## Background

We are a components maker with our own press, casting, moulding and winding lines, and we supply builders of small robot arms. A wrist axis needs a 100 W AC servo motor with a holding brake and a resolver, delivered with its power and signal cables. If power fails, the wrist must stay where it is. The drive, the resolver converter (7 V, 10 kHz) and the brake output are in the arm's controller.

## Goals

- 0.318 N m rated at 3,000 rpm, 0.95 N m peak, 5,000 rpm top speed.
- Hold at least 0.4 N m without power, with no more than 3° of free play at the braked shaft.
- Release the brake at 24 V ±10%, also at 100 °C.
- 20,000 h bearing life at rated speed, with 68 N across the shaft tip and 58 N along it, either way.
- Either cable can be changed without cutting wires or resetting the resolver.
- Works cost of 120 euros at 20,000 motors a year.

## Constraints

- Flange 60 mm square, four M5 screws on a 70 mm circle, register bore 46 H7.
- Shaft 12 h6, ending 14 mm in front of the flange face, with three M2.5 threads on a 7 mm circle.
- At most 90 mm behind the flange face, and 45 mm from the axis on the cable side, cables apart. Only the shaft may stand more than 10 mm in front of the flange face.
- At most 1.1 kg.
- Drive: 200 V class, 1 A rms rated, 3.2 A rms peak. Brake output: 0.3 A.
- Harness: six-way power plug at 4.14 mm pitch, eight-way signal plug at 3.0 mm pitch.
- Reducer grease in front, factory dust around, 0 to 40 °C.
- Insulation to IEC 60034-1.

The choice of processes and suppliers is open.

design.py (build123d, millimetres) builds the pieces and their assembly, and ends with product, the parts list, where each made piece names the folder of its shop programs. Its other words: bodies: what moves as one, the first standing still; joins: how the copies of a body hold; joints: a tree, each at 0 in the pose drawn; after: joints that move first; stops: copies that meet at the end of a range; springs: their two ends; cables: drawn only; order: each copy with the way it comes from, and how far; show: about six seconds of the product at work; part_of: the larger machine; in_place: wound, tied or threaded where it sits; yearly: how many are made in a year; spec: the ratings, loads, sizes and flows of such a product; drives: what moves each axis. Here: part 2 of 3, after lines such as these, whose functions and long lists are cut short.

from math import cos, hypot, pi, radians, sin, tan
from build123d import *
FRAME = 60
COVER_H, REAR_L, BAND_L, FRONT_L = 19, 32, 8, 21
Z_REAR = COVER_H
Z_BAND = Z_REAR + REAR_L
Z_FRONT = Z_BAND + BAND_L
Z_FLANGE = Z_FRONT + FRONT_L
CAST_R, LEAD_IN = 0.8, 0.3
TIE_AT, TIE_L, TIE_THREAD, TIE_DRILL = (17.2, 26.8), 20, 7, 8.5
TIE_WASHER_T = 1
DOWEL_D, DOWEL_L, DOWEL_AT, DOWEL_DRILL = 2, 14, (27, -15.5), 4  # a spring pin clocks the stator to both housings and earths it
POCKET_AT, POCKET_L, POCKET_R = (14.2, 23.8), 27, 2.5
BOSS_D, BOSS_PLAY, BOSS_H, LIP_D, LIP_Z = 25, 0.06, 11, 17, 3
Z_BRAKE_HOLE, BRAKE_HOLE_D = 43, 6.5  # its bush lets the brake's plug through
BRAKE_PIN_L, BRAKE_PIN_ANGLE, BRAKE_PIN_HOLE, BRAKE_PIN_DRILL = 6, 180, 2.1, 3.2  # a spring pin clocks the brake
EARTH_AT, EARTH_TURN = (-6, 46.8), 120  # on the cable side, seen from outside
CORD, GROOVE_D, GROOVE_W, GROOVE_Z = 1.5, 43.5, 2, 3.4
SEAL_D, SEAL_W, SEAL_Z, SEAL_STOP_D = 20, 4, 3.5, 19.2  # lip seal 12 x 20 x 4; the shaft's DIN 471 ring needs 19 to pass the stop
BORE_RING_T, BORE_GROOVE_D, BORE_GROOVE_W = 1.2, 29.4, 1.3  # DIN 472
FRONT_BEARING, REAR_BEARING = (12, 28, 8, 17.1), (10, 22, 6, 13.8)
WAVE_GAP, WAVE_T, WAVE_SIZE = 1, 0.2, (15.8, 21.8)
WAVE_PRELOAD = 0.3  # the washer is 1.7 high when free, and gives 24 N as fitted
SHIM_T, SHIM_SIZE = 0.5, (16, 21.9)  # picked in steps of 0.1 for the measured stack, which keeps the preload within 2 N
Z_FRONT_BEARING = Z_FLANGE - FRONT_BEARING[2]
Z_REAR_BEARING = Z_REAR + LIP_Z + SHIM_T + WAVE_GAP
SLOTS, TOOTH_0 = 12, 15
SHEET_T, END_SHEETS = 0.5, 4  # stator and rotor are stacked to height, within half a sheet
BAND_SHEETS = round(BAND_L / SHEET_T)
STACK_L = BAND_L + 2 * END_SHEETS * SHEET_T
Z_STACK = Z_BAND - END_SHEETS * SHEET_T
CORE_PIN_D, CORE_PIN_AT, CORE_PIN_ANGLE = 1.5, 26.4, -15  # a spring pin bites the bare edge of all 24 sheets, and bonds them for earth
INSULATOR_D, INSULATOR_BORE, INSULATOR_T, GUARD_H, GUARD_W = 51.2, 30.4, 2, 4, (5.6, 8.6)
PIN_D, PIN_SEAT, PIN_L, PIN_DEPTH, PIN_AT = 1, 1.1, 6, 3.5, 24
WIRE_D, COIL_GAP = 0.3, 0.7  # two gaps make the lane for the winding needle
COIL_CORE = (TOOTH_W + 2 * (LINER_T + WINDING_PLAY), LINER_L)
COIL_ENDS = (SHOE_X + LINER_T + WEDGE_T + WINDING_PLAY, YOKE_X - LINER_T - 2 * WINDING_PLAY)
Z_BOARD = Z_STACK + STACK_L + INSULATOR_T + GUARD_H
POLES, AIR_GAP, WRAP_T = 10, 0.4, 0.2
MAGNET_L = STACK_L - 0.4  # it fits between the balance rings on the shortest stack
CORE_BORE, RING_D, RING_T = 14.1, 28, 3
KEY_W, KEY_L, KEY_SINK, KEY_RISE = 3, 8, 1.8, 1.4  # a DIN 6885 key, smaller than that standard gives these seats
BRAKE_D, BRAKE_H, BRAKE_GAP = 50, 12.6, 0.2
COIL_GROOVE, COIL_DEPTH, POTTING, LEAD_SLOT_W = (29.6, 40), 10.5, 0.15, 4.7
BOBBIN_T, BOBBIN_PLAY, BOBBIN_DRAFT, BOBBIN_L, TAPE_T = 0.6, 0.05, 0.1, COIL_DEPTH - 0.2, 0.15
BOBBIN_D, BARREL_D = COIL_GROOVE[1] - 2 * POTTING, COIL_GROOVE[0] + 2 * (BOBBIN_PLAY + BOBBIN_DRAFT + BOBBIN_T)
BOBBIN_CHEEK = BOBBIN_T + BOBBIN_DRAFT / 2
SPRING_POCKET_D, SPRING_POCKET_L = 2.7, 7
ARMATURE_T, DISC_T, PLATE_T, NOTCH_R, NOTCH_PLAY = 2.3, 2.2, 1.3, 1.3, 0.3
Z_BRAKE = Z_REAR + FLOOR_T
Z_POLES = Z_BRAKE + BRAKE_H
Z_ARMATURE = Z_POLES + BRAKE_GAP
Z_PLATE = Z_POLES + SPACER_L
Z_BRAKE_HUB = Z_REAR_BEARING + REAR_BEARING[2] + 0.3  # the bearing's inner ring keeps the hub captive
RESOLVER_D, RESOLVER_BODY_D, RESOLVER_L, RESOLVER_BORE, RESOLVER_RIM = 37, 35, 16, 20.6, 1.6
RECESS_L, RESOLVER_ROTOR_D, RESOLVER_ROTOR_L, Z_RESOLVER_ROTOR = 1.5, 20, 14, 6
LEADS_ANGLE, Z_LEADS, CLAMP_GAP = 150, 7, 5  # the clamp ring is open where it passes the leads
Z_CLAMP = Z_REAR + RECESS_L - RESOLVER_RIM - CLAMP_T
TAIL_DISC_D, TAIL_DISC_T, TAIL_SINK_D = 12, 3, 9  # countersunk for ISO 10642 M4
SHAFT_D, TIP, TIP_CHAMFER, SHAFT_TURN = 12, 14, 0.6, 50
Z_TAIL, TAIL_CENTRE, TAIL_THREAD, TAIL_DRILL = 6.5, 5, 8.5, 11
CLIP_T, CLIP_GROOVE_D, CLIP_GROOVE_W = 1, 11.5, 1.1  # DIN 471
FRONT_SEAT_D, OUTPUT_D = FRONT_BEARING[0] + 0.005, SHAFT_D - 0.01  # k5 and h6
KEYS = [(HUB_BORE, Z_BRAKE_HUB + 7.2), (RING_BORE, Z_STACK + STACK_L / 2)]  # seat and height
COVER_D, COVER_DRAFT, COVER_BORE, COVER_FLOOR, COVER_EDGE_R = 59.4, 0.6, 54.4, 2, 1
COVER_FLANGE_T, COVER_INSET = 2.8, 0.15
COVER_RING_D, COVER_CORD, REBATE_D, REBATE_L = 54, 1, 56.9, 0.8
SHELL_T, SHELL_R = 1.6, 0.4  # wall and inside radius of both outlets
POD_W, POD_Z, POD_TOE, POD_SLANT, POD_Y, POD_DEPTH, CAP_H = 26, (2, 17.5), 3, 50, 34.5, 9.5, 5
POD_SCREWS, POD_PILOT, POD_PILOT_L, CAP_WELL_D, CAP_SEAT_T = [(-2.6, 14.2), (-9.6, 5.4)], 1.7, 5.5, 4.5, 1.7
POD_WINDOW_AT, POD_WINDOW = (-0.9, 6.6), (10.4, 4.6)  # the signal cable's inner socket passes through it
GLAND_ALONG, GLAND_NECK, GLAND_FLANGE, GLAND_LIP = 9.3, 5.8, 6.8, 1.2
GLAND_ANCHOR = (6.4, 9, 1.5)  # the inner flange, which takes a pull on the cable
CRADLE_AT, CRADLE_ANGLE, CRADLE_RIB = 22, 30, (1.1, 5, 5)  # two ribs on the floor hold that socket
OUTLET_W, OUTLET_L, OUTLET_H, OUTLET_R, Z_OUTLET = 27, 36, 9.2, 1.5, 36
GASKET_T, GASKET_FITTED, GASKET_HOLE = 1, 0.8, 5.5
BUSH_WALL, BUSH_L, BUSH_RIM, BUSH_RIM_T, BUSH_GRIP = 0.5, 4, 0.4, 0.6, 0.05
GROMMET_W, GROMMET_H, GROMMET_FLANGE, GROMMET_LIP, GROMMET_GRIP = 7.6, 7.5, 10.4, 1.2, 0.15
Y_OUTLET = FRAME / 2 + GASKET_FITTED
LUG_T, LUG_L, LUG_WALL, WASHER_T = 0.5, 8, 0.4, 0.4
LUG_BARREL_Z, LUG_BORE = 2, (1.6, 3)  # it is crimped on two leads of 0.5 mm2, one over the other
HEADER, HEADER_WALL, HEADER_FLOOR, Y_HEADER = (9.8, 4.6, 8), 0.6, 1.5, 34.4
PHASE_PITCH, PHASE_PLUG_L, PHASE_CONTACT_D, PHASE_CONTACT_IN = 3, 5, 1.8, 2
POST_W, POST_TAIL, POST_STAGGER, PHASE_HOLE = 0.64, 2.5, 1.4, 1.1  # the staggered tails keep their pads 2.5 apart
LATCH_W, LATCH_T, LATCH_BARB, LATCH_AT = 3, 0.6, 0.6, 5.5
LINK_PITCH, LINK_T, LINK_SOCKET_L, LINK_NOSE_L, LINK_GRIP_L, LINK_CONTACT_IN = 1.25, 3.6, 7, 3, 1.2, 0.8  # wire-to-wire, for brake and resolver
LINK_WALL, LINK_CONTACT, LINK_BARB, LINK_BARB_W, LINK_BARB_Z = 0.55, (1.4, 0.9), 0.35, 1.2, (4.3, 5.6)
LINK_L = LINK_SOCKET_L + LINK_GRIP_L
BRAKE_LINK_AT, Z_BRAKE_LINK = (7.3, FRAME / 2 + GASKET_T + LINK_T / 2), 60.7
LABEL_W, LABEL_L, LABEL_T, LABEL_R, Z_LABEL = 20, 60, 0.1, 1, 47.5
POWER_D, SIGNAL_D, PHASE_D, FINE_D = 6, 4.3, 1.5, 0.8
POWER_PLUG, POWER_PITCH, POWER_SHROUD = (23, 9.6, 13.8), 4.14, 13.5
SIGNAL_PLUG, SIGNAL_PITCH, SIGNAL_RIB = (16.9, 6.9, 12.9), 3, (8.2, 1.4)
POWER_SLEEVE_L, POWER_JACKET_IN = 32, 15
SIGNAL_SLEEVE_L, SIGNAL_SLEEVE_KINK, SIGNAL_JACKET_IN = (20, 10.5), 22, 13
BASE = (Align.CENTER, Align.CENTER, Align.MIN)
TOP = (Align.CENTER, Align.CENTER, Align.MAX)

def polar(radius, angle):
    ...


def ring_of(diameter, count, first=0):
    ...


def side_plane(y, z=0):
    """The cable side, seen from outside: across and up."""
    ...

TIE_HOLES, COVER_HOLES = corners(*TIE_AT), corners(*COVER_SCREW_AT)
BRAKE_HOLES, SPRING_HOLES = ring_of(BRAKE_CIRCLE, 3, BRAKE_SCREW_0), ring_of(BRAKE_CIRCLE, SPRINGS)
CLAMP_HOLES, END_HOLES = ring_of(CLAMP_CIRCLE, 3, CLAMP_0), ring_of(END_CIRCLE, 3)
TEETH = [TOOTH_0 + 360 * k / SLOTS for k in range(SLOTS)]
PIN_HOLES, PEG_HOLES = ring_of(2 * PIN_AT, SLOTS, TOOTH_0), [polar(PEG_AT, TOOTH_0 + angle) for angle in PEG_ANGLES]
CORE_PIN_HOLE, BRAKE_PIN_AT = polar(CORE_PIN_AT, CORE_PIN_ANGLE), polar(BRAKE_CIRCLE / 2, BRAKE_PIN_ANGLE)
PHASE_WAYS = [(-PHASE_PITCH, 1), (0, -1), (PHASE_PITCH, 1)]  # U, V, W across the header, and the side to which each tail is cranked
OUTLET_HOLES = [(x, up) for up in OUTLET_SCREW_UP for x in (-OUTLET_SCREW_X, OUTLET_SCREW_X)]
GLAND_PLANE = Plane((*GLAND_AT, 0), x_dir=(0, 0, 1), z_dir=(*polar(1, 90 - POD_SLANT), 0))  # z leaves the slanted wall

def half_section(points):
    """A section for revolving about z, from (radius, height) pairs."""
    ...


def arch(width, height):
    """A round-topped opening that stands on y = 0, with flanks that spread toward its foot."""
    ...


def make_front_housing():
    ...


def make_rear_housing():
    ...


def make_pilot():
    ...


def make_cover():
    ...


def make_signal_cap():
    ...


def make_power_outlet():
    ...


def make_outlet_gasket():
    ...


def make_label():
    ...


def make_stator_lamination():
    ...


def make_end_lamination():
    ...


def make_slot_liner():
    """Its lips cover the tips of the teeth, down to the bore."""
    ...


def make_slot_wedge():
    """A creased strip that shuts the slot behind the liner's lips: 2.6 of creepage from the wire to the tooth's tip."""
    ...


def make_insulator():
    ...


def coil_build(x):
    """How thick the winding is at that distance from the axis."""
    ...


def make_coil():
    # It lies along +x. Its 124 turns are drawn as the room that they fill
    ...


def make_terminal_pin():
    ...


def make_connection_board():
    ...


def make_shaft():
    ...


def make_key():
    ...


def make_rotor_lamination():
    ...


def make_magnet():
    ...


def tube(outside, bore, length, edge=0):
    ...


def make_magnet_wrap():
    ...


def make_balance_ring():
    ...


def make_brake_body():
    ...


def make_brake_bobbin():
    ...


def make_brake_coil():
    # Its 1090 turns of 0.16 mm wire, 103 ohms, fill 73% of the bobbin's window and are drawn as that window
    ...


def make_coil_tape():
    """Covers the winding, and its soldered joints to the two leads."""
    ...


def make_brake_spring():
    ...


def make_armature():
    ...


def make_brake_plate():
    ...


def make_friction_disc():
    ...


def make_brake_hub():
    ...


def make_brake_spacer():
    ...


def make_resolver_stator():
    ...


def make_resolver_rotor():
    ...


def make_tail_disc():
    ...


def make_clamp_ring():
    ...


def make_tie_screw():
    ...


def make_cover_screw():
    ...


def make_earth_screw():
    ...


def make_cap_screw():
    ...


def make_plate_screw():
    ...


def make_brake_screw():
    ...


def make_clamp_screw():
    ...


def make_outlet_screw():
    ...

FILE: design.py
def make_tail_screw():
    d, length, head_d, socket = 4, 10, 8.96, 2.5
    with BuildPart() as part:
        revolve(half_section([(0, 0), (head_d / 2, 0), (d / 2, (d - head_d) / 2), (d / 2, 0.4 - length), (d / 2 - 0.4, -length), (0, -length)]), Axis.Z)
        with BuildSketch():
            RegularPolygon(socket / 2, 6, major_radius=False)
        extrude(amount=-1.5, mode=Mode.SUBTRACT)
    return part.part


def make_tie_washer():
    return tube(5.6, 3.1, TIE_WASHER_T)


def make_serrated_washer():
    return tube(5.5, 2.7, WASHER_T)


def make_shim():
    return tube(*reversed(SHIM_SIZE), SHIM_T)


def spring_pin(d, length):
    """A slotted pin, closed by its hole."""
    with BuildPart() as pin:
        Cylinder(d / 2 + 0.02, length, align=BASE)
        chamfer(pin.edges().filter_by(GeomType.CIRCLE), d / 10)
        with BuildSketch():
            Circle(0.3 * d)
            Rectangle(d, d / 10, align=(Align.MIN, Align.CENTER))
        extrude(amount=length, mode=Mode.SUBTRACT)
    return pin.part


def make_stator_dowel():
    return spring_pin(DOWEL_D, DOWEL_L)


def make_core_pin():
    return spring_pin(CORE_PIN_D, STACK_L)


def make_brake_pin():
    return spring_pin(DOWEL_D, BRAKE_PIN_L)


def ball_track(size, play=0):
    """The room that the balls sweep."""
    bore, outside, width, inner = size
    with BuildPart() as track:
        with Locations((0, 0, width / 2)):
            Torus((bore + outside) / 4, 0.15 * (outside - bore) + play)
    return track.part


def bearing_inner(size):
    with BuildPart() as ring:
        add(tube(size[3], size[0], size[2], 0.15))
        add(ball_track(size, 0.01), mode=Mode.SUBTRACT)
    return ring.part


def bearing_outer(size):
    """The outer ring with its balls and shields."""
    bore, outside, width, inner = size
    shield, land = inner / 2 + 0.05, outside / 2 - (inner - bore) / 2
    with BuildPart() as ring:
        revolve(half_section([(shield, 0.3), (land, 0.3), (land, 0), (outside / 2 - 0.3, 0), (outside / 2, 0.3), (outside / 2, width - 0.3),
                              (outside / 2 - 0.3, width), (land, width), (land, width - 0.3), (shield, width - 0.3)]), Axis.Z)
        add(ball_track(size))
    return ring.part


def make_front_inner_ring():
    return bearing_inner(FRONT_BEARING)


def make_front_outer_ring():
    return bearing_outer(FRONT_BEARING)


def make_rear_inner_ring():
    return bearing_inner(REAR_BEARING)


def make_rear_outer_ring():
    return bearing_outer(REAR_BEARING)


def retaining_ring(outside, bore, shift, lug_at, lug_r, thickness):
    """An open ring that narrows toward its two lugs; shift moves the free edge off centre."""
    with BuildPart() as ring:
        with BuildSketch():
            with Locations((min(shift, 0), 0)):
                Circle(outside / 2)
            with Locations((max(shift, 0), 0)):
                Circle(bore / 2, mode=Mode.SUBTRACT)
            with Locations(polar(lug_at, 16), polar(lug_at, -16)):
                Circle(lug_r)
                Circle(lug_r / 2, mode=Mode.SUBTRACT)
            Polygon((0, 0), polar(outside, -5 if shift < 0 else -11), polar(outside, 5 if shift < 0 else 11), align=None, mode=Mode.SUBTRACT)
        extrude(amount=thickness)
    return ring.part


def make_shaft_clip():
    return retaining_ring(15, CLIP_GROOVE_D, -0.4, 7.45, 1.6, CLIP_T)


def make_bore_clip():
    return retaining_ring(BORE_GROOVE_D, 24.6, 0.5, 12.4, 1.4, BORE_RING_T)


def make_wave_washer():
    rise = (WAVE_GAP + WAVE_PRELOAD - WAVE_T) / 2
    with BuildPart() as washer:
        for first in (0, 180):
            rims = [Edge.make_spline([(*polar(d / 2, a), rise * (1 - cos(radians(3 * a)))) for a in range(first, first + 181, 10)]) for d in WAVE_SIZE]
            add(Solid.extrude(Face.make_surface_from_curves(*rims), (0, 0, WAVE_T)))
    return washer.part


def make_lip_seal():
    shaft, case = OUTPUT_D / 2, SEAL_D / 2 + 0.1
    lip = shaft - 0.2
    with BuildPart() as seal:
        revolve(half_section([(shaft + 0.3, 0), (case - 0.3, 0), (case, 0.5), (case, SEAL_W), (case - 1.2, SEAL_W), (case - 1.2, 1.2), (shaft + 1.2, 1.2),
                              (shaft + 1, 2), (shaft + 1, 3.4), (shaft + 1.3, 3.7), (shaft + 0.5, 3.7), (lip, 2.9), (lip, 2.6), (shaft + 0.3, 1.8)]), Axis.Z)
    return seal.part


def o_ring(bore, cord):
    with BuildPart() as ring:
        Torus((bore + cord) / 2, cord / 2)
    return ring.part


def make_seal_spring():
    return o_ring(OUTPUT_D + 2, 0.9)


def make_pilot_o_ring():
    return o_ring(GROOVE_D, CORD)


def make_cover_o_ring():
    return o_ring(COVER_RING_D, COVER_CORD)


def make_power_grommet():
    """A slide-in grommet, in the outlet's own coordinates."""
    with BuildPart() as grommet:
        extrude(Plane.XZ * arch(GROMMET_W, GROMMET_H), amount=-SHELL_T - 0.1)
        extrude(Plane.XZ * arch(GROMMET_FLANGE, GROMMET_H + 1), amount=GROMMET_LIP)
        with BuildSketch(Plane.XZ.offset(-SHELL_T - 0.1)):
            Rectangle(GROMMET_FLANGE, GROMMET_H, align=(Align.CENTER, Align.MIN))
        extrude(amount=-GROMMET_LIP)
        with Locations(Plane.XZ), Locations((0, GROMMET_W / 2)):
            Hole(POWER_D / 2 - GROMMET_GRIP)
    return grommet.part


def make_signal_grommet():
    bore, neck, flange, wall = SIGNAL_D / 2 - GROMMET_GRIP, GLAND_NECK / 2, GLAND_FLANGE / 2, SHELL_T + 0.1
    with BuildPart() as grommet:
        revolve(half_section([(bore, GLAND_LIP), (flange - 0.4, GLAND_LIP), (flange, 0.1), (neck, 0.1), (neck, -wall), (bore, -wall)]), Axis.Z)
        with BuildSketch(Plane.XY.offset(-wall)):
            RectangleRounded(*GLAND_ANCHOR[:2], 1)
            Circle(bore, mode=Mode.SUBTRACT)
        extrude(amount=-GLAND_ANCHOR[2])
    return grommet.part


def make_brake_bush():
    """Lines the hole in the rear housing; its rim lies on z = 0."""
    hole = BRAKE_HOLE_D / 2
    with BuildPart() as bush:
        Cylinder(hole + BUSH_RIM, BUSH_RIM_T, align=BASE)
        Cylinder(hole + BUSH_GRIP, BUSH_L, align=TOP)
        chamfer(bush.faces().sort_by(Axis.Z)[0].edges(), LEAD_IN)
        Hole(hole - BUSH_WALL)
    return bush.part


def make_phase_post():
    """The header's pin, with its tail cranked toward +y. The board lies under z = 0."""
    half, crank = POST_W / 2, HEADER_FLOOR / 2
    with BuildPart() as post:
        with BuildSketch(Plane.YZ):
            Polygon((-half, HEADER[2] - 2), (-half, crank - half), (POST_STAGGER - half, crank - half), (POST_STAGGER - half, -POST_TAIL),
                    (POST_STAGGER + half, -POST_TAIL), (POST_STAGGER + half, crank + half), (half, crank + half), (half, HEADER[2] - 2), align=None)
        extrude(amount=half, both=True)
    return post.part


def phase_cavity(play=0):
    """One corner is cut off, so that the plug enters one way only."""
    with BuildSketch() as cavity:
        Rectangle(HEADER[0] - 2 * HEADER_WALL - play, HEADER[1] - 2 * HEADER_WALL - play)
        chamfer(cavity.vertices().group_by(Axis.X)[0].sort_by(Axis.Y)[0], 0.8)
    return cavity.sketch


def make_phase_header():
    side, post = HEADER[1] / 2, make_phase_post()
    with BuildPart() as header:
        Box(*HEADER, align=BASE)
        extrude(Plane.XY.offset(HEADER_FLOOR) * phase_cavity(), amount=HEADER[2], mode=Mode.SUBTRACT)
        with BuildSketch(Plane.YZ):
            Polygon((side, LATCH_AT), (side + LATCH_BARB, LATCH_AT), (side + LATCH_BARB, LATCH_AT + 0.5), (side, LATCH_AT + 2), align=None)
        extrude(amount=LATCH_W / 2, both=True)  # catch for the latch
        with Locations(*[Location((x, 0, 0), 90 - 90 * way) for x, way in PHASE_WAYS]):
            add(post, mode=Mode.SUBTRACT)
    return header.part


def make_phase_plug():
    """In the header's coordinates, as plugged in."""
    side, back, hook = HEADER[1] / 2, HEADER[2] + PHASE_PLUG_L, LATCH_AT - 0.05
    arm = side + LATCH_BARB + 0.1
    with BuildPart() as plug:
        with Locations((0, 0, HEADER[2])):
            Box(HEADER[0] - 0.4, HEADER[1], PHASE_PLUG_L, align=BASE)
        extrude(Plane.XY.offset(HEADER[2]) * phase_cavity(0.1), amount=HEADER_FLOOR + 0.2 - HEADER[2])
        with BuildSketch(Plane.YZ):
            Polygon((side, back), (side, back - 1), (arm, back - 1), (arm, hook), (side + 0.1, hook), (side + 0.1, hook - 0.5), (arm, hook - 1.5),
                    (arm + LATCH_T, hook - 1.5), (arm + LATCH_T, back), align=None)
        extrude(amount=LATCH_W / 2, both=True)  # latch
        with Locations(*[(x, 0, back) for x, way in PHASE_WAYS]):
            Hole(PHASE_CONTACT_D / 2)
    return plug.part


def make_phase_contact():
    length = HEADER[2] + PHASE_PLUG_L - PHASE_CONTACT_IN - HEADER_FLOOR - 1
    with BuildPart() as socket:
        Cylinder(PHASE_CONTACT_D / 2, length, align=TOP)
        with Locations((0, 0, -length)):
            Box(POST_W, POST_W, length / 2, align=BASE, mode=Mode.SUBTRACT)
    return socket.part


def link_ways(ways):
    return [(0, LINK_PITCH * (k - (ways - 1) / 2)) for k in range(ways)]


def link_width(ways):
    return LINK_PITCH * (ways - 1) + 3


def link_nose(ways, play=0):
    """Two corners are cut off, so that the plug enters one way only."""
    with BuildSketch(Plane.XY.offset(LINK_SOCKET_L)) as nose:
        Rectangle(LINK_T - 2 * LINK_WALL - play, link_width(ways) - 2 * LINK_WALL - play)
        chamfer(nose.vertices().group_by(Axis.X)[0], 0.5)
    return nose.sketch


def link_cavities(ways):
    with BuildPart() as cavities:
        with Locations(*link_ways(ways)):
            Cylinder(FINE_D / 2, LINK_L, align=BASE)
            with Locations((0, 0, LINK_CONTACT_IN)):
                add(link_contact())
    return cavities.part


def link_socket(ways):
    """Its wires enter at z = 0."""
    with BuildPart() as socket:
        Box(LINK_T, link_width(ways), LINK_SOCKET_L, align=BASE)
        extrude(link_nose(ways), amount=-LINK_NOSE_L, mode=Mode.SUBTRACT)
        with Locations((LINK_T / 2, 0, sum(LINK_BARB_Z) / 2)):  # window for the plug's barb
            Box(2 * LINK_WALL, LINK_BARB_W + 0.2, LINK_BARB_Z[1] - LINK_BARB_Z[0] + 0.1, mode=Mode.SUBTRACT)
        add(link_cavities(ways), mode=Mode.SUBTRACT)
    return socket.part


def link_plug(ways):
    """In the socket's coordinates, as plugged in."""
    side, (toe, heel) = LINK_T / 2 - LINK_WALL - 0.05, LINK_BARB_Z
    with BuildPart() as plug:
        with Locations((0, 0, LINK_SOCKET_L)):
            Box(LINK_T - 0.4, link_width(ways), LINK_GRIP_L, align=BASE)
        extrude(link_nose(ways, 0.1), amount=-LINK_NOSE_L)
        with BuildSketch(Plane.XZ):
            Polygon((side, toe), (side + LINK_BARB, heel - 0.3), (side + LINK_BARB, heel), (side, heel), align=None)
        extrude(amount=LINK_BARB_W / 2, both=True)  # barb
        add(link_cavities(ways), mode=Mode.SUBTRACT)
    return plug.part


def link_contact():
    # The pin and the socket contact of one way are drawn as one
    with BuildPart() as pair:
        Box(*LINK_CONTACT, LINK_L - 2 * LINK_CONTACT_IN, align=BASE)
    return pair.part


def make_brake_socket():
    return link_socket(2)


def make_brake_plug():
    return link_plug(2)


def make_brake_contact():
    return link_contact()


def make_resolver_socket():
    return link_socket(6)


def make_resolver_plug():
    return link_plug(6)


def make_resolver_contact():
    return link_contact()


def make_earth_lug():
    # Its barrel is drawn all along as it closes on the insulation of both leads
    width, height = LUG_BORE
    with BuildPart() as lug:
        with BuildSketch():
            Circle(2.75)
            Rectangle(2.6, LUG_L, align=(Align.CENTER, Align.MAX))
            Circle(1.35, mode=Mode.SUBTRACT)
        extrude(amount=LUG_T)
        with BuildSketch(Plane.XZ.offset(LUG_L / 2)):
            with Locations((0, LUG_BARREL_Z)):
                SlotOverall(height + 2 * LUG_WALL, width + 2 * LUG_WALL, rotation=90)
                SlotOverall(height, width, rotation=90, mode=Mode.SUBTRACT)
        extrude(amount=LUG_L / 2)
    return lug.part


POWER_WAYS = [(y * POWER_PITCH, z * POWER_PITCH) for y in (-0.5, 0.5) for z in (-1, 0, 1)]
SIGNAL_WAYS = [(y * SIGNAL_PITCH, z * SIGNAL_PITCH) for y in (-0.5, 0.5) for z in (-1.5, -0.5, 0.5, 1.5)]
SIGNAL_USED = [SIGNAL_WAYS[k] for k in (6, 7, 3, 2, 1, 0, 5)]  # three pairs and the screen


def make_power_plug():
    """Six ways at 4.14 pitch; the wires enter at x = 0."""
    length, width, height = POWER_PLUG
    cells = length - POWER_SHROUD
    with BuildPart() as plug:
        with BuildSketch(Plane.YZ):
            with Locations(*POWER_WAYS):
                RectangleRounded(POWER_PITCH + 0.6, POWER_PITCH + 0.6, 0.8)
        extrude(amount=cells)
        with BuildSketch(Plane.YZ.offset(cells)) as shroud:
            Rectangle(width, height)
            chamfer(shroud.vertices().group_by(Axis.X)[0], 1.1)
            with Locations((-width / 2, POWER_PITCH / 2)):
                Rectangle(1, 0.8, mode=Mode.SUBTRACT)  # keyway
        extrude(amount=POWER_SHROUD)
        with BuildSketch(Plane.XY):
            Polygon((length - 5, width / 2), (length - 1.5, width / 2), (length - 4, width / 2 + 1.3), (length - 5, width / 2 + 1.3), align=None)
        extrude(amount=1.7, both=True)  # catch for the latch
        with BuildSketch(Plane.YZ.offset(length)):
            with Locations(*POWER_WAYS):
                RectangleRounded(POWER_PITCH - 0.7, POWER_PITCH - 0.7, 0.8)
        extrude(amount=-9.5, mode=Mode.SUBTRACT)
        with BuildSketch(Plane.YZ):
            with Locations(*POWER_WAYS):
                Circle(1.3)
        extrude(amount=length, mode=Mode.SUBTRACT)
    return plug.part


def make_signal_plug():
    """Eight ways at 3.0 pitch, with a rib at each corner; the wires enter at x = 0."""
    (length, width, height), (rib_l, rib) = SIGNAL_PLUG, SIGNAL_RIB
    with BuildPart() as plug:
        with BuildSketch(Plane.YZ):
            RectangleRounded(width, height, 0.3)
        extrude(amount=length)
        with BuildSketch(Plane.XY.offset(height / 2), Plane.XY.offset(rib - height / 2)) as ribs:
            Rectangle(rib_l, width + 2 * rib, align=(Align.MIN, Align.CENTER))
            chamfer(ribs.vertices().group_by(Axis.X)[-1], rib / 2)
        extrude(amount=-rib)
        with BuildSketch(Plane.XY):
            Polygon((length - 3.4, -width / 2), (length - 3.4, -width / 2 - 1.3), (length - 2.6, -width / 2 - 1.3), (length - 1, -width / 2), align=None)
        extrude(amount=0.8, both=True)  # catch for the latch
        with BuildSketch(Plane.YZ.offset(length)):
            with Locations(*SIGNAL_WAYS):
                Rectangle(SIGNAL_PITCH - 0.4, SIGNAL_PITCH - 0.4)
        extrude(amount=-7, mode=Mode.SUBTRACT)
        with BuildSketch(Plane.YZ):
            with Locations(*SIGNAL_WAYS):
                Circle(0.9)
        extrude(amount=length, mode=Mode.SUBTRACT)
    return plug.part


def contact(barrel_d, barrel_l, pin_d, length):
    with BuildPart() as pin:
        revolve(half_section([(0, 0), (barrel_d / 2, 0), (barrel_d / 2, barrel_l), (pin_d / 2, barrel_l + 1), (pin_d / 2, length - 0.5),
                              (pin_d / 4, length), (0, length)]), Axis.Z)
    return pin.part


def make_power_contact():
    return contact(2.6, 9, 1.4, 16)


def make_signal_contact():
    return contact(1.8, 6, 0.64, 12)


def make_power_sleeve():
    """Shrunk over the jacket's end and the folded screen, along z."""
    jacket, wires = POWER_D / 2, 2.35
    with BuildPart() as sleeve:
        with BuildSketch(Plane.XZ) as section:
            Polygon((jacket, 0), (3.4, 0), (3.6, 2), (3.6, 12), (4.3, 14.5), (4.3, 17), (2.9, 20), (2.7, POWER_SLEEVE_L), (wires, POWER_SLEEVE_L),
                    (wires, 20), (jacket, 17), align=None)
            fillet([v for v in section.vertices() if v.X > 2.8 and 1 < v.Y < 21], 2)
        revolve(axis=Axis.Z)
    return sleeve.part


def make_signal_sleeve():
    """Shrunk over the jacket's end, along z; the thin part bends toward +x."""
    jacket, wires, thick = SIGNAL_D / 2, 1.5, SIGNAL_SLEEVE_L[0] - 2
    kink = polar(SIGNAL_SLEEVE_L[1], 90 - SIGNAL_SLEEVE_KINK)
    with BuildPart() as sleeve:
        revolve(half_section([(jacket, 0), (2.5, 0), (2.65, 1.5), (2.65, thick - 2.5), (1.9, thick), (wires, thick), (jacket, thick - 2.5)]), Axis.Z)
        with BuildLine(Plane.XZ):
            FilletPolyline((0, thick), (0, SIGNAL_SLEEVE_L[0]), (kink[0], SIGNAL_SLEEVE_L[0] + kink[1]), radius=8)
        with BuildSketch(Plane.XY.offset(thick)):
            Circle(1.9)
            Circle(wires, mode=Mode.SUBTRACT)
        sweep()
    return sleeve.part


# ---- Places

def up(z, at=(0, 0), turn=0):
    return Location((*at, z), (0, 0, turn))


def down(z, at=(0, 0), turn=0):
    return up(z, at, turn) * Rot(180, 0, 0)


def lying(at, heading, rise=0, roll=0):
    """Along x, for plugs and sleeves."""
    return Pos(*at) * Rot(0, 0, heading) * Rot(0, -rise, 0) * Rot(roll, 0, 0)


ALONG_X = Rot(0, 90, 0) * Rot(0, 0, 90)
OUTLET = side_plane(Y_OUTLET, Z_OUTLET).location
CAP = side_plane(POD_Y).location
GLAND = CAP * GLAND_PLANE.location
LUG = side_plane(FRAME / 2).location * up(0, EARTH_AT, EARTH_TURN)
HEADER_AT = Pos(0, Y_HEADER, Z_BOARD) * Rot(0, 180, 0)
BRAKE_LINK = down(Z_BRAKE_LINK, BRAKE_LINK_AT, 90)
RESOLVER_LINK = lying((*polar(CRADLE_AT, CRADLE_ANGLE), COVER_FLOOR + link_width(6) / 2), CRADLE_ANGLE - 90) * ALONG_X * up(-LINK_SOCKET_L / 2)
PHASE_CRIMP = HEADER[2] + PHASE_PLUG_L - PHASE_CONTACT_IN
Z_MAGNETS, Z_BOBBIN = Z_STACK + (STACK_L - MAGNET_L) / 2, Z_POLES - COIL_DEPTH
POWER_PLUG_AT = lying((-98.5, -85, POWER_PLUG[2] / 2), -81)
SIGNAL_PLUG_AT = lying((-175.5, -106.5, 7.5), -73, 14, 20)
POWER_SLEEVE_AT = lying((-108, -26.5, 6.7), -84) * ALONG_X
SIGNAL_SLEEVE_AT = lying((-168, -46.5, 6), -114.5) * ALONG_X
CONTACT_IN = 3

if __name__ == "__main__":
    stator_lamination, end_lamination, rotor_lamination = make_stator_lamination(), make_end_lamination(), make_rotor_lamination()
    insulator, liner, coil, pin, magnet = make_insulator(), make_slot_liner(), make_coil(), make_terminal_pin(), make_magnet()
    key, balance_ring, spring, spacer = make_key(), make_balance_ring(), make_brake_spring(), make_brake_spacer()
    tie_screw, tie_washer, cover_screw, cap_screw = make_tie_screw(), make_tie_washer(), make_cover_screw(), make_cap_screw()
    plate_screw, brake_screw, clamp_screw, outlet_screw = make_plate_screw(), make_brake_screw(), make_clamp_screw(), make_outlet_screw()
    power_contact, signal_contact, serrated_washer, wedge = make_power_contact(), make_signal_contact(), make_serrated_washer(), make_slot_wedge()
    phase_post, phase_contact, brake_contact, resolver_contact = make_phase_post(), make_phase_contact(), make_brake_contact(), make_resolver_contact()
    z_head = Z_REAR + POCKET_L
    assembly = Compound(children=[
        up(Z_FRONT) * make_front_housing(),  # Front housing-1
        up(Z_FLANGE) * make_pilot(),  # Pilot-1
        up(Z_FLANGE + GROOVE_Z) * make_pilot_o_ring(),  # Pilot O-ring-1
        up(Z_FLANGE + SEAL_Z) * make_lip_seal(),  # Lip seal-1
        up(Z_FLANGE + SEAL_Z + 2.9) * make_seal_spring(),  # Seal spring-1
        up(Z_FRONT_BEARING) * make_front_outer_ring(),  # Front outer ring-1
        up(Z_FRONT_BEARING) * make_front_inner_ring(),  # Front inner ring-1
        up(Z_FRONT_BEARING - BORE_RING_T) * make_bore_clip(),  # Bore clip-1
        up(Z_FLANGE) * make_shaft_clip(),  # Shaft clip-1
        up(Z_TAIL, turn=SHAFT_TURN) * make_shaft(),  # Shaft-1
        *[up(z, turn=SHAFT_TURN) * Pos(d / 2 - KEY_SINK, 0, 0) * key for d, z in KEYS],  # Key
        *[up(z) * balance_ring for z in (Z_STACK + STACK_L, Z_STACK - RING_T)],  # Balance ring
        *[up(Z_STACK + k * SHEET_T, turn=SHAFT_TURN) * rotor_lamination for k in range(BAND_SHEETS + 2 * END_SHEETS)],  # Rotor lamination
        *[up(Z_MAGNETS, turn=SHAFT_TURN + 360 * k / POLES) * magnet for k in range(POLES)],  # Magnet
        up(Z_MAGNETS) * make_magnet_wrap(),  # Magnet wrap-1
        *[up(Z_BAND + k * SHEET_T) * stator_lamination for k in range(BAND_SHEETS)],  # Stator lamination
        *[up(z + k * SHEET_T) * end_lamination for z in (Z_STACK, Z_FRONT) for k in range(END_SHEETS)],  # End lamination
        up(Z_STACK, CORE_PIN_HOLE) * make_core_pin(),  # Core pin-1
        up(Z_BAND + (BAND_L - DOWEL_L) / 2, DOWEL_AT) * make_stator_dowel(),  # Stator dowel-1
        *[up(Z_STACK - INSULATOR_T, turn=a + 180 / SLOTS) * liner for a in TEETH],  # Slot liner
        *[up(Z_STACK - INSULATOR_T, turn=a + 180 / SLOTS) * wedge for a in TEETH],  # Slot wedge
        *[place * insulator for place in (up(Z_STACK + STACK_L, turn=TOOTH_0), down(Z_STACK, turn=TOOTH_0))],  # Insulator
        *[up(Z_STACK + STACK_L / 2, turn=a) * coil for a in TEETH],  # Coil
        *[up(Z_BOARD - PIN_DEPTH, at) * pin for at in PIN_HOLES],  # Terminal pin
        up(Z_BOARD) * make_connection_board(),  # Connection board-1
        HEADER_AT * make_phase_header(),  # Phase header-1
        *[HEADER_AT * up(0, (x, 0), 90 - 90 * way) * phase_post for x, way in PHASE_WAYS],  # Phase post
        up(Z_REAR) * make_rear_housing(),  # Rear housing-1
        up(Z_REAR, BRAKE_PIN_AT) * make_brake_pin(),  # Brake pin-1
        up(Z_REAR + LIP_Z) * make_shim(),  # Shim-1
        up(Z_REAR + LIP_Z + SHIM_T) * make_wave_washer(),  # Wave washer-1
        up(Z_REAR_BEARING) * make_rear_outer_ring(),  # Rear outer ring-1
        up(Z_REAR_BEARING) * make_rear_inner_ring(),  # Rear inner ring-1
        *[down(z_head, at) * tie_washer for at in TIE_HOLES],  # Tie washer
        *[down(z_head - TIE_WASHER_T, at) * tie_screw for at in TIE_HOLES],  # Tie screw
        up(Z_BRAKE) * make_brake_body(),  # Brake body-1
        up(Z_BOBBIN) * make_brake_bobbin(),  # Brake bobbin-1
        up(Z_BOBBIN + BOBBIN_CHEEK) * make_brake_coil(),  # Brake coil-1
        up(Z_BOBBIN + BOBBIN_CHEEK) * make_coil_tape(),  # Coil tape-1
        *[up(Z_POLES - SPRING_POCKET_L, at) * spring for at in SPRING_HOLES],  # Brake spring
        *[up(Z_POLES, at) * spacer for at in BRAKE_HOLES],  # Brake spacer
        up(Z_ARMATURE) * make_armature(),  # Armature-1
        up(Z_ARMATURE + ARMATURE_T, turn=SHAFT_TURN) * make_friction_disc(),  # Friction disc-1
        up(Z_BRAKE_HUB, turn=SHAFT_TURN) * make_brake_hub(),  # Brake hub-1
        up(Z_PLATE) * make_brake_plate(),  # Brake plate-1
        *[up(Z_PLATE + PLATE_T, at) * plate_screw for at in BRAKE_HOLES],  # Plate screw
        *[down(Z_REAR, at) * brake_screw for at in BRAKE_HOLES],  # Brake screw
        up(Z_RESOLVER_ROTOR, turn=SHAFT_TURN) * make_resolver_rotor(),  # Resolver rotor-1
        down(Z_RESOLVER_ROTOR) * make_tail_disc(),  # Tail disc-1
        down(Z_RESOLVER_ROTOR - TAIL_DISC_T) * make_tail_screw(),  # Tail screw-1
        up(Z_REAR + RECESS_L) * make_resolver_stator(),  # Resolver stator-1
        up(Z_CLAMP) * make_clamp_ring(),  # Clamp ring-1
        *[place * serrated_washer for place in (*[down(Z_CLAMP, at) for at in CLAMP_HOLES], LUG * up(LUG_T))],  # Serrated washer
        *[down(Z_CLAMP - WASHER_T, at) * clamp_screw for at in CLAMP_HOLES],  # Clamp screw
        up(COVER_H - REBATE_L / 2) * make_cover_o_ring(),  # Cover O-ring-1
        up(0) * make_cover(),  # Cover-1
        *[down(COVER_H - COVER_FLANGE_T, at) * cover_screw for at in COVER_HOLES],  # Cover screw
        RESOLVER_LINK * make_resolver_socket(),  # Resolver socket-1
        RESOLVER_LINK * make_resolver_plug(),  # Resolver plug-1
        *[RESOLVER_LINK * up(LINK_CONTACT_IN, way) * resolver_contact for way in link_ways(6)],  # Resolver contact
        GLAND * make_signal_grommet(),  # Signal grommet-1
        CAP * make_signal_cap(),  # Signal cap-1
        *[CAP * up(CAP_SEAT_T, at) * cap_screw for at in POD_SCREWS],  # Cap screw
        side_plane(FRAME / 2, Z_BRAKE_HOLE).location * make_brake_bush(),  # Brake bush-1
        LUG * make_earth_lug(),  # Earth lug-1

        LUG * up(LUG_T + WASHER_T) * make_earth_screw(),  # Earth screw-1
        HEADER_AT * make_phase_plug(),  # Phase plug-1
        *[HEADER_AT * up(PHASE_CRIMP, (x, 0)) * phase_contact for x, way in PHASE_WAYS],  # Phase contact
        BRAKE_LINK * make_brake_socket(),  # Brake socket-1
        BRAKE_LINK * make_brake_plug(),  # Brake plug-1
        *[BRAKE_LINK * up(LINK_CONTACT_IN, way) * brake_contact for way in link_ways(2)],  # Brake contact
        OUTLET * up(-GASKET_FITTED) * make_outlet_gasket(),  # Outlet gasket-1
        OUTLET * make_power_grommet(),  # Power grommet-1
        OUTLET * make_power_outlet(),  # Power outlet-1
        *[OUTLET * up(SHELL_T, at) * outlet_screw for at in OUTLET_HOLES],  # Outlet screw
        Plane((-FRAME / 2, 0, Z_LABEL), x_dir=(0, -1, 0), z_dir=(-1, 0, 0)).location * make_label(),  # Label-1
        POWER_SLEEVE_AT * make_power_sleeve(),  # Power sleeve-1
        POWER_PLUG_AT * make_power_plug(),  # Power plug-1
        *[POWER_PLUG_AT * Pos(CONTACT_IN, *way) * ALONG_X * power_contact for way in POWER_WAYS],  # Power contact
        SIGNAL_SLEEVE_AT * make_signal_sleeve(),  # Signal sleeve-1
        SIGNAL_PLUG_AT * make_signal_plug(),  # Signal plug-1
        *[SIGNAL_PLUG_AT * Pos(CONTACT_IN, *way) * ALONG_X * signal_contact for way in SIGNAL_USED],  # Signal contact
    ])


# ---- Cables

DOWNWARD, UPWARD, INWARD, OUTWARD = (0, 0, -1), (0, 0, 1), (0, -1, 0), (0, 1, 0)
Y_POWER, Z_JACKET = Y_OUTLET + GROMMET_W / 2, Z_OUTLET + 3
POWER_ROUTE = [(-3, 36.1, 23), (-15, 42.5, 11.8), (-33, 50, 5), (-48, 50, 3.3), (-65, 45, 3.2), (-79, 38, 3.2), (-90, 28, 3.2), (-98, 17, 3.6), (-105, 1, 4.8), (-108, -13, 6.2)]
SIGNAL_ROUTE = [(-15, 34.6, 14.6), (-24, 35.3, 16.2), (-47, 35.8, 16), (-76, 34, 13), (-91, 30.5, 11), (-106, 23.5, 9), (-123, 12.5, 7.5), (-139, -2, 6.5), (-151, -17, 6),
                (-160, -32, 6)]
SIGNAL_KINK = SIGNAL_SLEEVE_AT * Pos(0, 0, SIGNAL_SLEEVE_L[0]) * Rot(0, SIGNAL_SLEEVE_KINK, 0)
GLAND_INSIDE, POWER_BUNDLE_L, FINE_BEND, EARTH_LOOP_R = -SHELL_T - GLAND_ANCHOR[2], 10, 3 * FINE_D, 4.2
# Each power core: diameter, colour, its place in the bundle, its way in the plug.
POWER_CORES = {"U": (PHASE_D, "red", (-1.1, -1), 0), "V": (PHASE_D, "white", (1.5, 0.1), 5), "W": (PHASE_D, "black", (0.5, 1.4), 2),
               "PE": (PHASE_D, "green", (-1.2, 0.9), 1), "BR+": (FINE_D, "yellow", (0.1, -0.2), 4), "BR-": (FINE_D, "yellow", (0.5, -1.5), 3)}
# Each signal core: colour, its place in the bundle, its way in the plug. The last is the screen's sleeved drain wire.
SIGNAL_CORES = list(zip(["yellow", "blue", "brown", "red", "grey", "green", "black"], [*ring_of(2, 6), (0, 0)], SIGNAL_USED))
RESOLVER_CORES = list(zip([colour for colour, spot, way in SIGNAL_CORES], sorted(ring_of(2, 6, 15), key=lambda spot: spot[1]), link_ways(6)))


def cable(d, finish, *stations):
    """A station is a point, or a point and the cable's heading there. The other headings follow from the neighbours."""
    points = [Vector(station[0] if len(station) == 2 else station) for station in stations]
    chords = [b - a for a, b in zip(points, points[1:])]
    free = [chords[0], *[a.normalized() * b.length + b.normalized() * a.length for a, b in zip(chords, chords[1:])], chords[-1]]
    headings = [Vector(station[1]) if len(station) == 2 else heading for station, heading in zip(stations, free)]
    return {"d": d, "finish": finish, "through": [["frame", [round(c, 2) for c in point], [round(c, 3) for c in heading.normalized()]]
                                                  for point, heading in zip(points, headings)]}


def on(place, *point):
    return tuple((place * Pos(*point)).position)


def along(place, z, spot=(0, 0)):
    """A station that heads along a piece's own z."""
    return on(place, *spot, z), place.z_axis.direction


def into_contact(plug, way):
    socket = plug * Pos(0, *way) * ALONG_X
    return along(socket, -1), along(socket, CONTACT_IN)


def power_cable():
    return cable(POWER_D, "black rubber", ((0, Y_POWER, Z_JACKET), DOWNWARD), ((0, Y_POWER, Z_OUTLET - GROMMET_LIP), DOWNWARD), *POWER_ROUTE,
                 along(POWER_SLEEVE_AT, 0), along(POWER_SLEEVE_AT, POWER_JACKET_IN))


def signal_cable():
    return cable(SIGNAL_D, "black rubber", along(GLAND, GLAND_INSIDE), along(GLAND, GLAND_LIP), *SIGNAL_ROUTE,
                 along(SIGNAL_SLEEVE_AT, 0), along(SIGNAL_SLEEVE_AT, SIGNAL_JACKET_IN))


def power_tail(d, colour, spot, way):
    """From the jacket's end, through the sleeve, to its contact."""
    return cable(d, f"{colour} plastic", along(POWER_SLEEVE_AT, POWER_JACKET_IN, spot), along(POWER_SLEEVE_AT, POWER_SLEEVE_L + POWER_BUNDLE_L, spot),
                 *into_contact(POWER_PLUG_AT, POWER_WAYS[way]))


def signal_tail(colour, spot, way):
    mouth, (entry, crimp) = along(SIGNAL_KINK, SIGNAL_SLEEVE_L[1], spot), into_contact(SIGNAL_PLUG_AT, way)
    slack = [tuple(a + share * (b - a) for a, b in zip(mouth[0], entry[0])) for share in (0.25, 0.75)]
    return cable(FINE_D, f"{colour} plastic", along(SIGNAL_SLEEVE_AT, SIGNAL_JACKET_IN, spot), along(SIGNAL_SLEEVE_AT, SIGNAL_SLEEVE_L[0] - 2, spot),
                 along(SIGNAL_KINK, 2, spot), mouth, *slack, entry, crimp)


def from_jacket(x, y):
    return (x, Y_POWER + y, Z_JACKET), UPWARD


def phase_core(core, x):
    """From the jacket's end to its contact in the phase plug."""
    crimp, spot = HEADER_AT * down(PHASE_CRIMP), (x, 0)
    return cable(PHASE_D, f"{POWER_CORES[core][1]} plastic", from_jacket(-x * 0.53, 0.3), ((-x * 0.75, Y_POWER + 1, EARTH_AT[1]), UPWARD),
                 along(crimp, -PHASE_CONTACT_IN, spot), along(crimp, 0, spot))


def earth_lead(d, finish, start, rise):
    """In a loop to the lug, so that it is the last core to come taut. rise is its height in the barrel."""
    barrel = LUG * Pos(0, 0, LUG_BARREL_Z + rise) * Rot(-90, 0, 0)
    loop = [along(barrel * Pos(-EARTH_LOOP_R, 0, -LUG_L) * Rot(0, angle, 0), 0, (EARTH_LOOP_R, 0)) for angle in range(180, -1, -45)]
    return cable(d, finish, from_jacket(*start), *loop, along(barrel, -LUG_L / 2))


def brake_core(start, way):
    """From the jacket's end, over the brake's socket and back into it."""
    x, y, top = on(BRAKE_LINK, *way, 0)
    over = y + 2 * FINE_BEND
    return cable(FINE_D, "yellow plastic", from_jacket(*start), ((x - 3.4, over - 0.4, Z_JACKET + 6.5), (0.7, 0.15, 1)), ((x, over, top - LINK_L), UPWARD),
                 ((x, over, top), UPWARD), ((x, y + FINE_BEND, top + FINE_BEND), INWARD), along(BRAKE_LINK, 0, way), along(BRAKE_LINK, LINK_CONTACT_IN, way))


def brake_lead(hole, way):
    """From the coil, up through the bobbin's lug, and out through the rear housing's bush to its plug."""
    (x, y), lug, crimp = hole, Z_POLES - 1, BRAKE_LINK * down(LINK_L - LINK_CONTACT_IN)
    spot = (0, -way[1])
    return cable(FINE_D, "yellow plastic", ((x, BOBBIN_D / 2 - TAPE_T, lug - FINE_BEND), OUTWARD), ((x, y, lug), UPWARD), ((x, y, Z_BRAKE_HOLE - FINE_BEND), UPWARD),
                 ((x, y + FINE_BEND, Z_BRAKE_HOLE), OUTWARD), ((x, FRAME / 2, Z_BRAKE_HOLE), OUTWARD), ((x + 1.8, FRAME / 2 + 3.3, Z_BRAKE_HOLE + 2), (1, 0.3, 1.1)),
                 ((x + 5.6, FRAME / 2 + 3.6, Z_BRAKE_HOLE + 6), (0.7, -0.1, 1)), along(crimp, -LINK_CONTACT_IN, spot), along(crimp, 0, spot))


def in_cover(at, heading, spot):
    return along(lying((*at, Z_LEADS), heading) * ALONG_X, 0, spot)


def signal_core(colour, spot, way):
    """From the jacket's end, through the window of the cover's pod, to the socket in its cradle."""
    x = -POD_WINDOW_AT[0] - 1.5
    return cable(FINE_D, f"{colour} plastic", along(GLAND * down(GLAND_INSIDE), 0, spot), in_cover((x, COVER_D / 2), -90, spot),
                 in_cover((x, COVER_BORE / 2), -90, spot), in_cover(polar(CRADLE_AT + 1, 76), -18, spot),
                 along(RESOLVER_LINK, -1, way), along(RESOLVER_LINK, LINK_CONTACT_IN, way))


def resolver_lead(colour, spot, way):
    """From its plug, round the resolver: 90 of slack, so that the cover can be held beside the motor for plugging."""
    loop = [in_cover(polar(CRADLE_AT, LEADS_ANGLE + angle), LEADS_ANGLE + angle - 90, spot) for angle in (195, 150, 105, 60, 14)]
    return cable(FINE_D, f"{colour} plastic", along(RESOLVER_LINK, LINK_L - LINK_CONTACT_IN, way), along(RESOLVER_LINK, LINK_L + 1, way), *loop,
                 in_cover(polar(RESOLVER_BODY_D / 2, LEADS_ANGLE), LEADS_ANGLE + 180, spot))


def coil_end(tooth):
    """Over the top of its coil, and into the notch round the pin."""
    place, top = up(Z_STACK + STACK_L / 2, turn=tooth), COIL_CORE[1] / 2 + WIRE_D / 2
    middle, last = sum(COIL_ENDS) / 2, COIL_ENDS[1]
    return cable(WIRE_D, "copper", on(place, middle, 0, top + coil_build(middle)), on(place, last, 0, top + coil_build(last)),
                 on(place, PIN_AT - PIN_D / 2, 0, top + coil_build(last)))


def coil_link(tooth):
    """The wire runs on from one coil of a pair to the other, under the stack."""
    middle = sum(COIL_ENDS) / 2
    z = Z_STACK - INSULATOR_T - coil_build(middle) - WIRE_D / 2
    return cable(WIRE_D, "copper", *[(*polar(middle, tooth + k * 180 / SLOTS), z) for k in range(3)])


# ---- The product

def names(piece, count, first=1):
    return [f"{piece}-{k}" for k in range(first, first + count)]


def put(copies, way, travel):
    return {"put": [copies] if isinstance(copies, str) else copies, "from": list(way), "travel": travel}


def one_by_one(copies, way, travel):
    return [put(copy, way, travel) for copy in copies]


def in_a_row(copies, how):
    return [[a, b, how] for a, b in zip(copies, copies[1:])]


def made(folder, material, finish, **more):
    return {"folder": folder, "material": material, "finish": finish, **more}


def bought(name, material, finish, grams, **more):
    return {"bought": name, "material": material, "finish": finish, "grams": grams, **more}


ROTOR_SHEETS = names("Rotor lamination", BAND_SHEETS + 2 * END_SHEETS)
STATOR_SHEETS = names("End lamination", END_SHEETS) + names("Stator lamination", BAND_SHEETS) + names("End lamination", END_SHEETS, END_SHEETS + 1)
MAGNETS, COILS, LINERS, PINS = names("Magnet", POLES), names("Coil", SLOTS), names("Slot liner", SLOTS), names("Terminal pin", SLOTS)
WEDGES, POSTS = names("Slot wedge", SLOTS), names("Phase post", 3)
KEY_WAY = (*polar(1, SHAFT_TURN), 0)
RESOLVER = "brushless resolver, size 15, 2 poles, 7 V 10 kHz, 8 mm bore with a flat"
LIP_SEAL = "rotary shaft seal 12 x 20 x 4, NBR, with garter spring"
POWER_CONNECTOR = "6-way plug, 4.14 pitch, 600 V 9 A, with crimp pins"
SIGNAL_CONNECTOR = "8-way plug, 3.0 pitch, 250 V 5 A, with crimp pins"
PHASE_HEADER = "3-way keyed board header, 3.0 pitch, 600 V 5 A, staggered tails"
PHASE_CONNECTOR = "3-way keyed plug with latch, 3.0 pitch, 600 V 5 A, with crimp contacts"
BRAKE_CONNECTOR = "2-way keyed wire-to-wire connector, 1.25 pitch, 125 V 1 A, with crimp contacts"
RESOLVER_CONNECTOR = "6-way keyed wire-to-wire connector, 1.25 pitch, 125 V 1 A, with crimp contacts"

product = {
    "name": "AC servo motor, 100 W, with holding brake and resolver",
    "yearly": 20000,
    "part_of": "robot arm",
    "pieces": {
        "Front housing": made("front_housing", "aluminium A380", "aluminium"),
        "Rear housing": made("rear_housing", "aluminium A380", "aluminium"),
        "Pilot": made("pilot", "steel C45", "steel"),
        "Shaft": made("shaft", "alloy steel 42CrMo4", "steel"),
        "Stator lamination": made("stator_lamination", "electrical steel M400-50A", "#2c2d30 paint"),  # only the bonded stack's edge is painted
        "End lamination": made("end_lamination", "electrical steel M400-50A", "steel"),
        "Rotor lamination": made("rotor_lamination", "electrical steel M400-50A", "steel"),
        "Balance ring": made("balance_ring", "aluminium 6061-T6", "aluminium"),  # drilled as each rotor's unbalance asks
        "Insulator": made("insulator", "PBT-GF30 V0", "#e6dfc8 plastic"),
        "Connection board": made("connection_board", "FR4", "green plastic"),
        "Brake body": made("brake_body", "sintered steel", "blackened steel"),  # soft magnetic iron powder, without carbon
        "Brake bobbin": made("brake_bobbin", "PA6", "#e6dfc8 plastic"),
        "Brake spring": made("brake_spring", "spring steel", "steel"),
        "Brake spacer": made("brake_spacer", "free-cutting steel 11SMnPb30", "steel"),
        "Armature": made("armature", "steel DC01", "nickel"),
        "Brake plate": made("brake_plate", "steel DC01", "nickel"),
        "Friction disc": made("friction_disc", "bakelite", "#5a4630 plastic"),  # phenolic friction compound
        "Brake hub": made("brake_hub", "sintered steel", "steel"),
        "Clamp ring": made("clamp_ring", "galvanised steel DX51D", "zinc steel"),
        "Tail disc": made("tail_disc", "free-cutting steel 11SMnPb30", "steel"),
        "Cover": made("cover", "PBT-GF30 V0", "#26262a plastic"),
        "Signal cap": made("signal_cap", "PBT-GF30 V0", "#26262a plastic"),
        "Power outlet": made("power_outlet", "PBT-GF30 V0", "#26262a plastic"),
        "Outlet gasket": made("outlet_gasket", "rubber NBR", "black rubber"),
        "Label": made("label", "PET", "#b9bcc0 plastic"),
        # Only the wire of the coils is bought: the maker winds them
        "Coil": bought("enamelled copper wire 0.3 mm, class F, 124 turns, 1.46 ohm", "copper", "copper", 3.8),
        "Brake coil": bought("enamelled copper wire 0.16 mm, 1090 turns: brake coil 24 V 5.6 W", "copper", "copper", 22),
        "Coil tape": bought("polyester insulating tape 0.05 x 9, three turns", "PET", "yellow plastic", 0.2),
        "Slot liner": bought("aramid slot insulation paper 0.2 mm", "card", "#e8dcae plastic", 0.08),  # aramid, cut and folded from the roll
        "Slot wedge": bought("aramid slot closure strip 0.25 mm", "card", "#e8dcae plastic", 0.02),  # aramid, cut and creased from the roll
        "Terminal pin": bought("winding terminal pin 1 x 6, tinned brass", "brass C260", "tin", 0.04),
        "Magnet": bought("NdFeB rotor magnet N42SH, loaf segment 6.8 x 2.6 x 11.6", "steel", "nickel", 1.5),  # sintered NdFeB, ground to order
        "Magnet wrap": bought("resin-bonded glass banding tape 0.2 x 11.6", "glass", "#30302c plastic", 0.4),  # glass fibre in resin
        "Resolver stator": bought(RESOLVER, "steel", "steel", 46),
        "Resolver rotor": bought(RESOLVER, "steel", "dark grey paint", 19),
        "Front outer ring": {"bought": "BEARING 6001"},
        "Front inner ring": {"bought": "BEARING 6001"},
        "Rear outer ring": {"bought": "BEARING 6900"},
        "Rear inner ring": {"bought": "BEARING 6900"},
        "Bore clip": bought("retaining ring DIN 472 28 x 1.2", "spring steel", "blackened steel", 1.8, flexible=True),
        "Shaft clip": bought("retaining ring DIN 471 12 x 1", "spring steel", "blackened steel", 0.5, flexible=True),
        "Wave washer": bought("bearing preload wave washer 15.8 x 21.8 x 0.2, 24 N at 1 mm", "spring steel", "blackened steel", 0.3, flexible=True),
        "Shim": bought("shim ring DIN 988 16 x 22, picked from 0.1 to 1.0 thick", "steel DC01", "steel", 0.7),
        "Stator dowel": bought("slotted spring pin ISO 8752 2 x 14", "spring steel", "steel", 0.2),
        "Core pin": bought("slotted spring pin ISO 8752 1.5 x 12", "spring steel", "steel", 0.1),
        "Brake pin": bought("slotted spring pin ISO 8752 2 x 6", "spring steel", "steel", 0.1),
        "Key": bought("parallel key DIN 6885 A 3 x 3 x 8", "steel C45", "steel", 0.5),
        "Lip seal": bought(LIP_SEAL, "rubber NBR", "black rubber", 1.3),
        "Seal spring": bought(LIP_SEAL, "stainless steel 304", "steel", 0.1),
        "Pilot O-ring": {"bought": f"ORING {GROOVE_D}x{CORD}"},
        "Cover O-ring": {"bought": f"ORING {COVER_RING_D}x{COVER_CORD}"},
        "Power grommet": bought("slide-in strain relief grommet, bonded on the 6 mm cable", "rubber NBR", "black rubber", 0.2),
        "Signal grommet": bought("flanged strain relief grommet, bonded on the 4.3 mm cable", "rubber NBR", "black rubber", 0.15),
        "Brake bush": bought("push-in lead bush for a 6.5 mm hole", "silicone", "black rubber", 0.05),
        "Phase header": bought(PHASE_HEADER, "PBT-GF30 V0", "#e6dfc8 plastic", 0.3),
        "Phase post": bought(PHASE_HEADER, "brass C260", "tin", 0.03),
        "Phase plug": bought(PHASE_CONNECTOR, "PA6", "#1d1d20 plastic", 0.4),  # PA66
        "Phase contact": bought(PHASE_CONNECTOR, "phosphor bronze", "tin", 0.07),
        "Brake socket": bought(BRAKE_CONNECTOR, "PA6", "#e6dfc8 plastic", 0.1),  # PA66
        "Brake plug": bought(BRAKE_CONNECTOR, "PA6", "#e6dfc8 plastic", 0.04),  # PA66
        "Brake contact": bought(BRAKE_CONNECTOR, "phosphor bronze", "tin", 0.02),
        "Resolver socket": bought(RESOLVER_CONNECTOR, "PA6", "#e6dfc8 plastic", 0.2),  # PA66
        "Resolver plug": bought(RESOLVER_CONNECTOR, "PA6", "#e6dfc8 plastic", 0.08),  # PA66
        "Resolver contact": bought(RESOLVER_CONNECTOR, "phosphor bronze", "gold", 0.02),
        "Earth lug": bought("crimp ring terminal M2.5, 0.5 to 1.5 mm2, protective earth", "copper", "tin", 0.25),
        "Serrated washer": bought("serrated lock washer DIN 6798 A 2.7", "spring steel", "zinc steel", 0.05),
        "Tie washer": bought("spring lock washer DIN 7980 M3", "spring steel", "zinc steel", 0.1),
        "Tie screw": {"bought": f"ISO7045 M3x{TIE_L}"},
        "Earth screw": {"bought": "ISO7045 M2.5x5"},
        "Clamp screw": {"bought": "ISO4762 M2.5x5"},
        "Cap screw": {"bought": "TAPPING 2.2x6.5", "finish": "blackened steel"},
        # These five kinds have a coat of medium-strength thread locker, which also seals the outlet's through holes
        "Cover screw": {"bought": "ISO7045 M2x8", "finish": "blackened steel"},
        "Plate screw": {"bought": "ISO7380 M2.5x12"},
        "Brake screw": {"bought": "ISO4762 M2.5x8"},
        "Outlet screw": {"bought": "ISO4762 M2.5x6", "finish": "blackened steel"},
        "Tail screw": {"bought": "ISO10642 M4x10"},
        "Power plug": bought(POWER_CONNECTOR, "PA6", "#dfe1dc plastic", 2.1),  # PA66
        "Power contact": bought(POWER_CONNECTOR, "brass C260", "tin", 0.2),
        "Signal plug": bought(SIGNAL_CONNECTOR, "PA6", "#1d1d20 plastic", 1.2),  # PA66
        "Signal contact": bought(SIGNAL_CONNECTOR, "phosphor bronze", "gold", 0.1),
        "Power sleeve": bought("heat-shrink sleeve 9/3 x 32", "TPE", "black rubber", 0.5),
        "Signal sleeve": bought("heat-shrink sleeve 6/2 x 30", "TPE", "black rubber", 0.2),
    },
    "bodies": {
        "frame": ["Front housing-1"],
        # The friction disc turns with the hub, and also floats along it by up to the brake's gap
        "rotor": ["Shaft-1", "Front inner ring-1", "Rear inner ring-1", "Shaft clip-1", *names("Key", 2), *names("Balance ring", 2), *ROTOR_SHEETS, *MAGNETS,
                  "Magnet wrap-1", "Brake hub-1", "Friction disc-1", "Resolver rotor-1", "Tail disc-1", "Tail screw-1"],
        "armature": ["Armature-1"],
    },
    "joins": [
        ["Pilot-1", "Front housing-1", "press"], ["Lip seal-1", "Pilot-1", "press"],
        ["Front inner ring-1", "Shaft-1", "press"], ["Rear inner ring-1", "Shaft-1", "press"],
        ["Brake hub-1", "Shaft-1", "glue"],  # a slip fit: the key carries the torque, and retaining compound takes out its lash
        *[[ring, "Shaft-1", "press"] for ring in names("Balance ring", 2)],
        *in_a_row(ROTOR_SHEETS, "glue"), *in_a_row(STATOR_SHEETS, "glue"),  # baked self-bonding varnish
        *[["Core pin-1", sheet, "press"] for sheet in STATOR_SHEETS],
        *[["Stator dowel-1", copy, "press"] for copy in ("Rear housing-1", *STATOR_SHEETS[END_SHEETS:-END_SHEETS], "Front housing-1")],
        ["Brake pin-1", "Rear housing-1", "press"],
        *[[sheet, "Shaft-1", "glue"] for sheet in ROTOR_SHEETS],  # retaining compound
        *[[magnet, ROTOR_SHEETS[12], "glue"] for magnet in MAGNETS],  # epoxy, along the whole core
        *[["Magnet wrap-1", magnet, "glue"] for magnet in MAGNETS],
        *[[liner, "Stator lamination-8", "glue"] for liner in LINERS],  # impregnating varnish, along the whole stack
        ["Insulator-1", STATOR_SHEETS[-1], "glue"], ["Insulator-2", STATOR_SHEETS[0], "glue"],  # the same varnish, as in the coils and round the pins
        *[[wedge, liner, "glue"] for wedge, liner in zip(WEDGES, LINERS)],
        *[[coil, insulator, "glue"] for coil in COILS for insulator in names("Insulator", 2)],
        *[[pin, "Insulator-1", "glue"] for pin in PINS], *[[pin, "Connection board-1", "solder"] for pin in PINS + POSTS],
        ["Phase plug-1", "Phase header-1", "snap"], ["Brake plug-1", "Brake socket-1", "snap"], ["Resolver plug-1", "Resolver socket-1", "snap"],
        ["Brake bobbin-1", "Brake body-1", "glue"], ["Brake coil-1", "Brake bobbin-1", "glue"], ["Coil tape-1", "Brake coil-1", "glue"],  # potted together
        ["Brake bush-1", "Rear housing-1", "press"],
        ["Resolver socket-1", "Cover-1", "glue"], ["Brake socket-1", "Outlet gasket-1", "glue"],  # a dab of silicone keeps each from chafing its leads
        ["Signal cap-1", "Cover-1", "glue"],  # a film of silicone seals this joint, and the screws hold it
        ["Label-1", "Stator lamination-8", "glue"],  # it sticks to the band and to both housings, and follows their draft
    ],
    "joints": [
        {"name": "shaft", "type": "hinge", "on": "frame", "moves": "rotor", "at": [0, 0, Z_FLANGE], "axis": [0, 0, 1], "after": {"brake": BRAKE_GAP}},
        # Against 42 N of the springs the brake coil pulls at least 60 N at 100 C and 21.6 V, where it still opens a gap worn to 0.27.
        {"name": "brake", "type": "slide", "on": "frame", "moves": "armature", "at": [0, 0, Z_ARMATURE], "axis": [0, 0, -1], "range": [0, BRAKE_GAP]},
    ],
    "stops": [{"joint": "brake", "at": BRAKE_GAP, "between": ["Armature-1", "Brake body-1"]}, {"joint": "brake", "at": 0, "between": ["Armature-1", "Friction disc-1"]}],
    "springs": [{"copy": f"Brake spring-{k + 1}", "from": ["frame", [*at, Z_POLES - SPRING_POCKET_L]], "to": ["armature", [*at, Z_ARMATURE]]}
                for k, at in enumerate(SPRING_HOLES)],
    "drives": [
        {"joint": "shaft", "by": ["Stator lamination-8", "Magnet-1"], "rated": 0.318, "peak": 0.95, "speed": 30000, "brake": True},
    ],
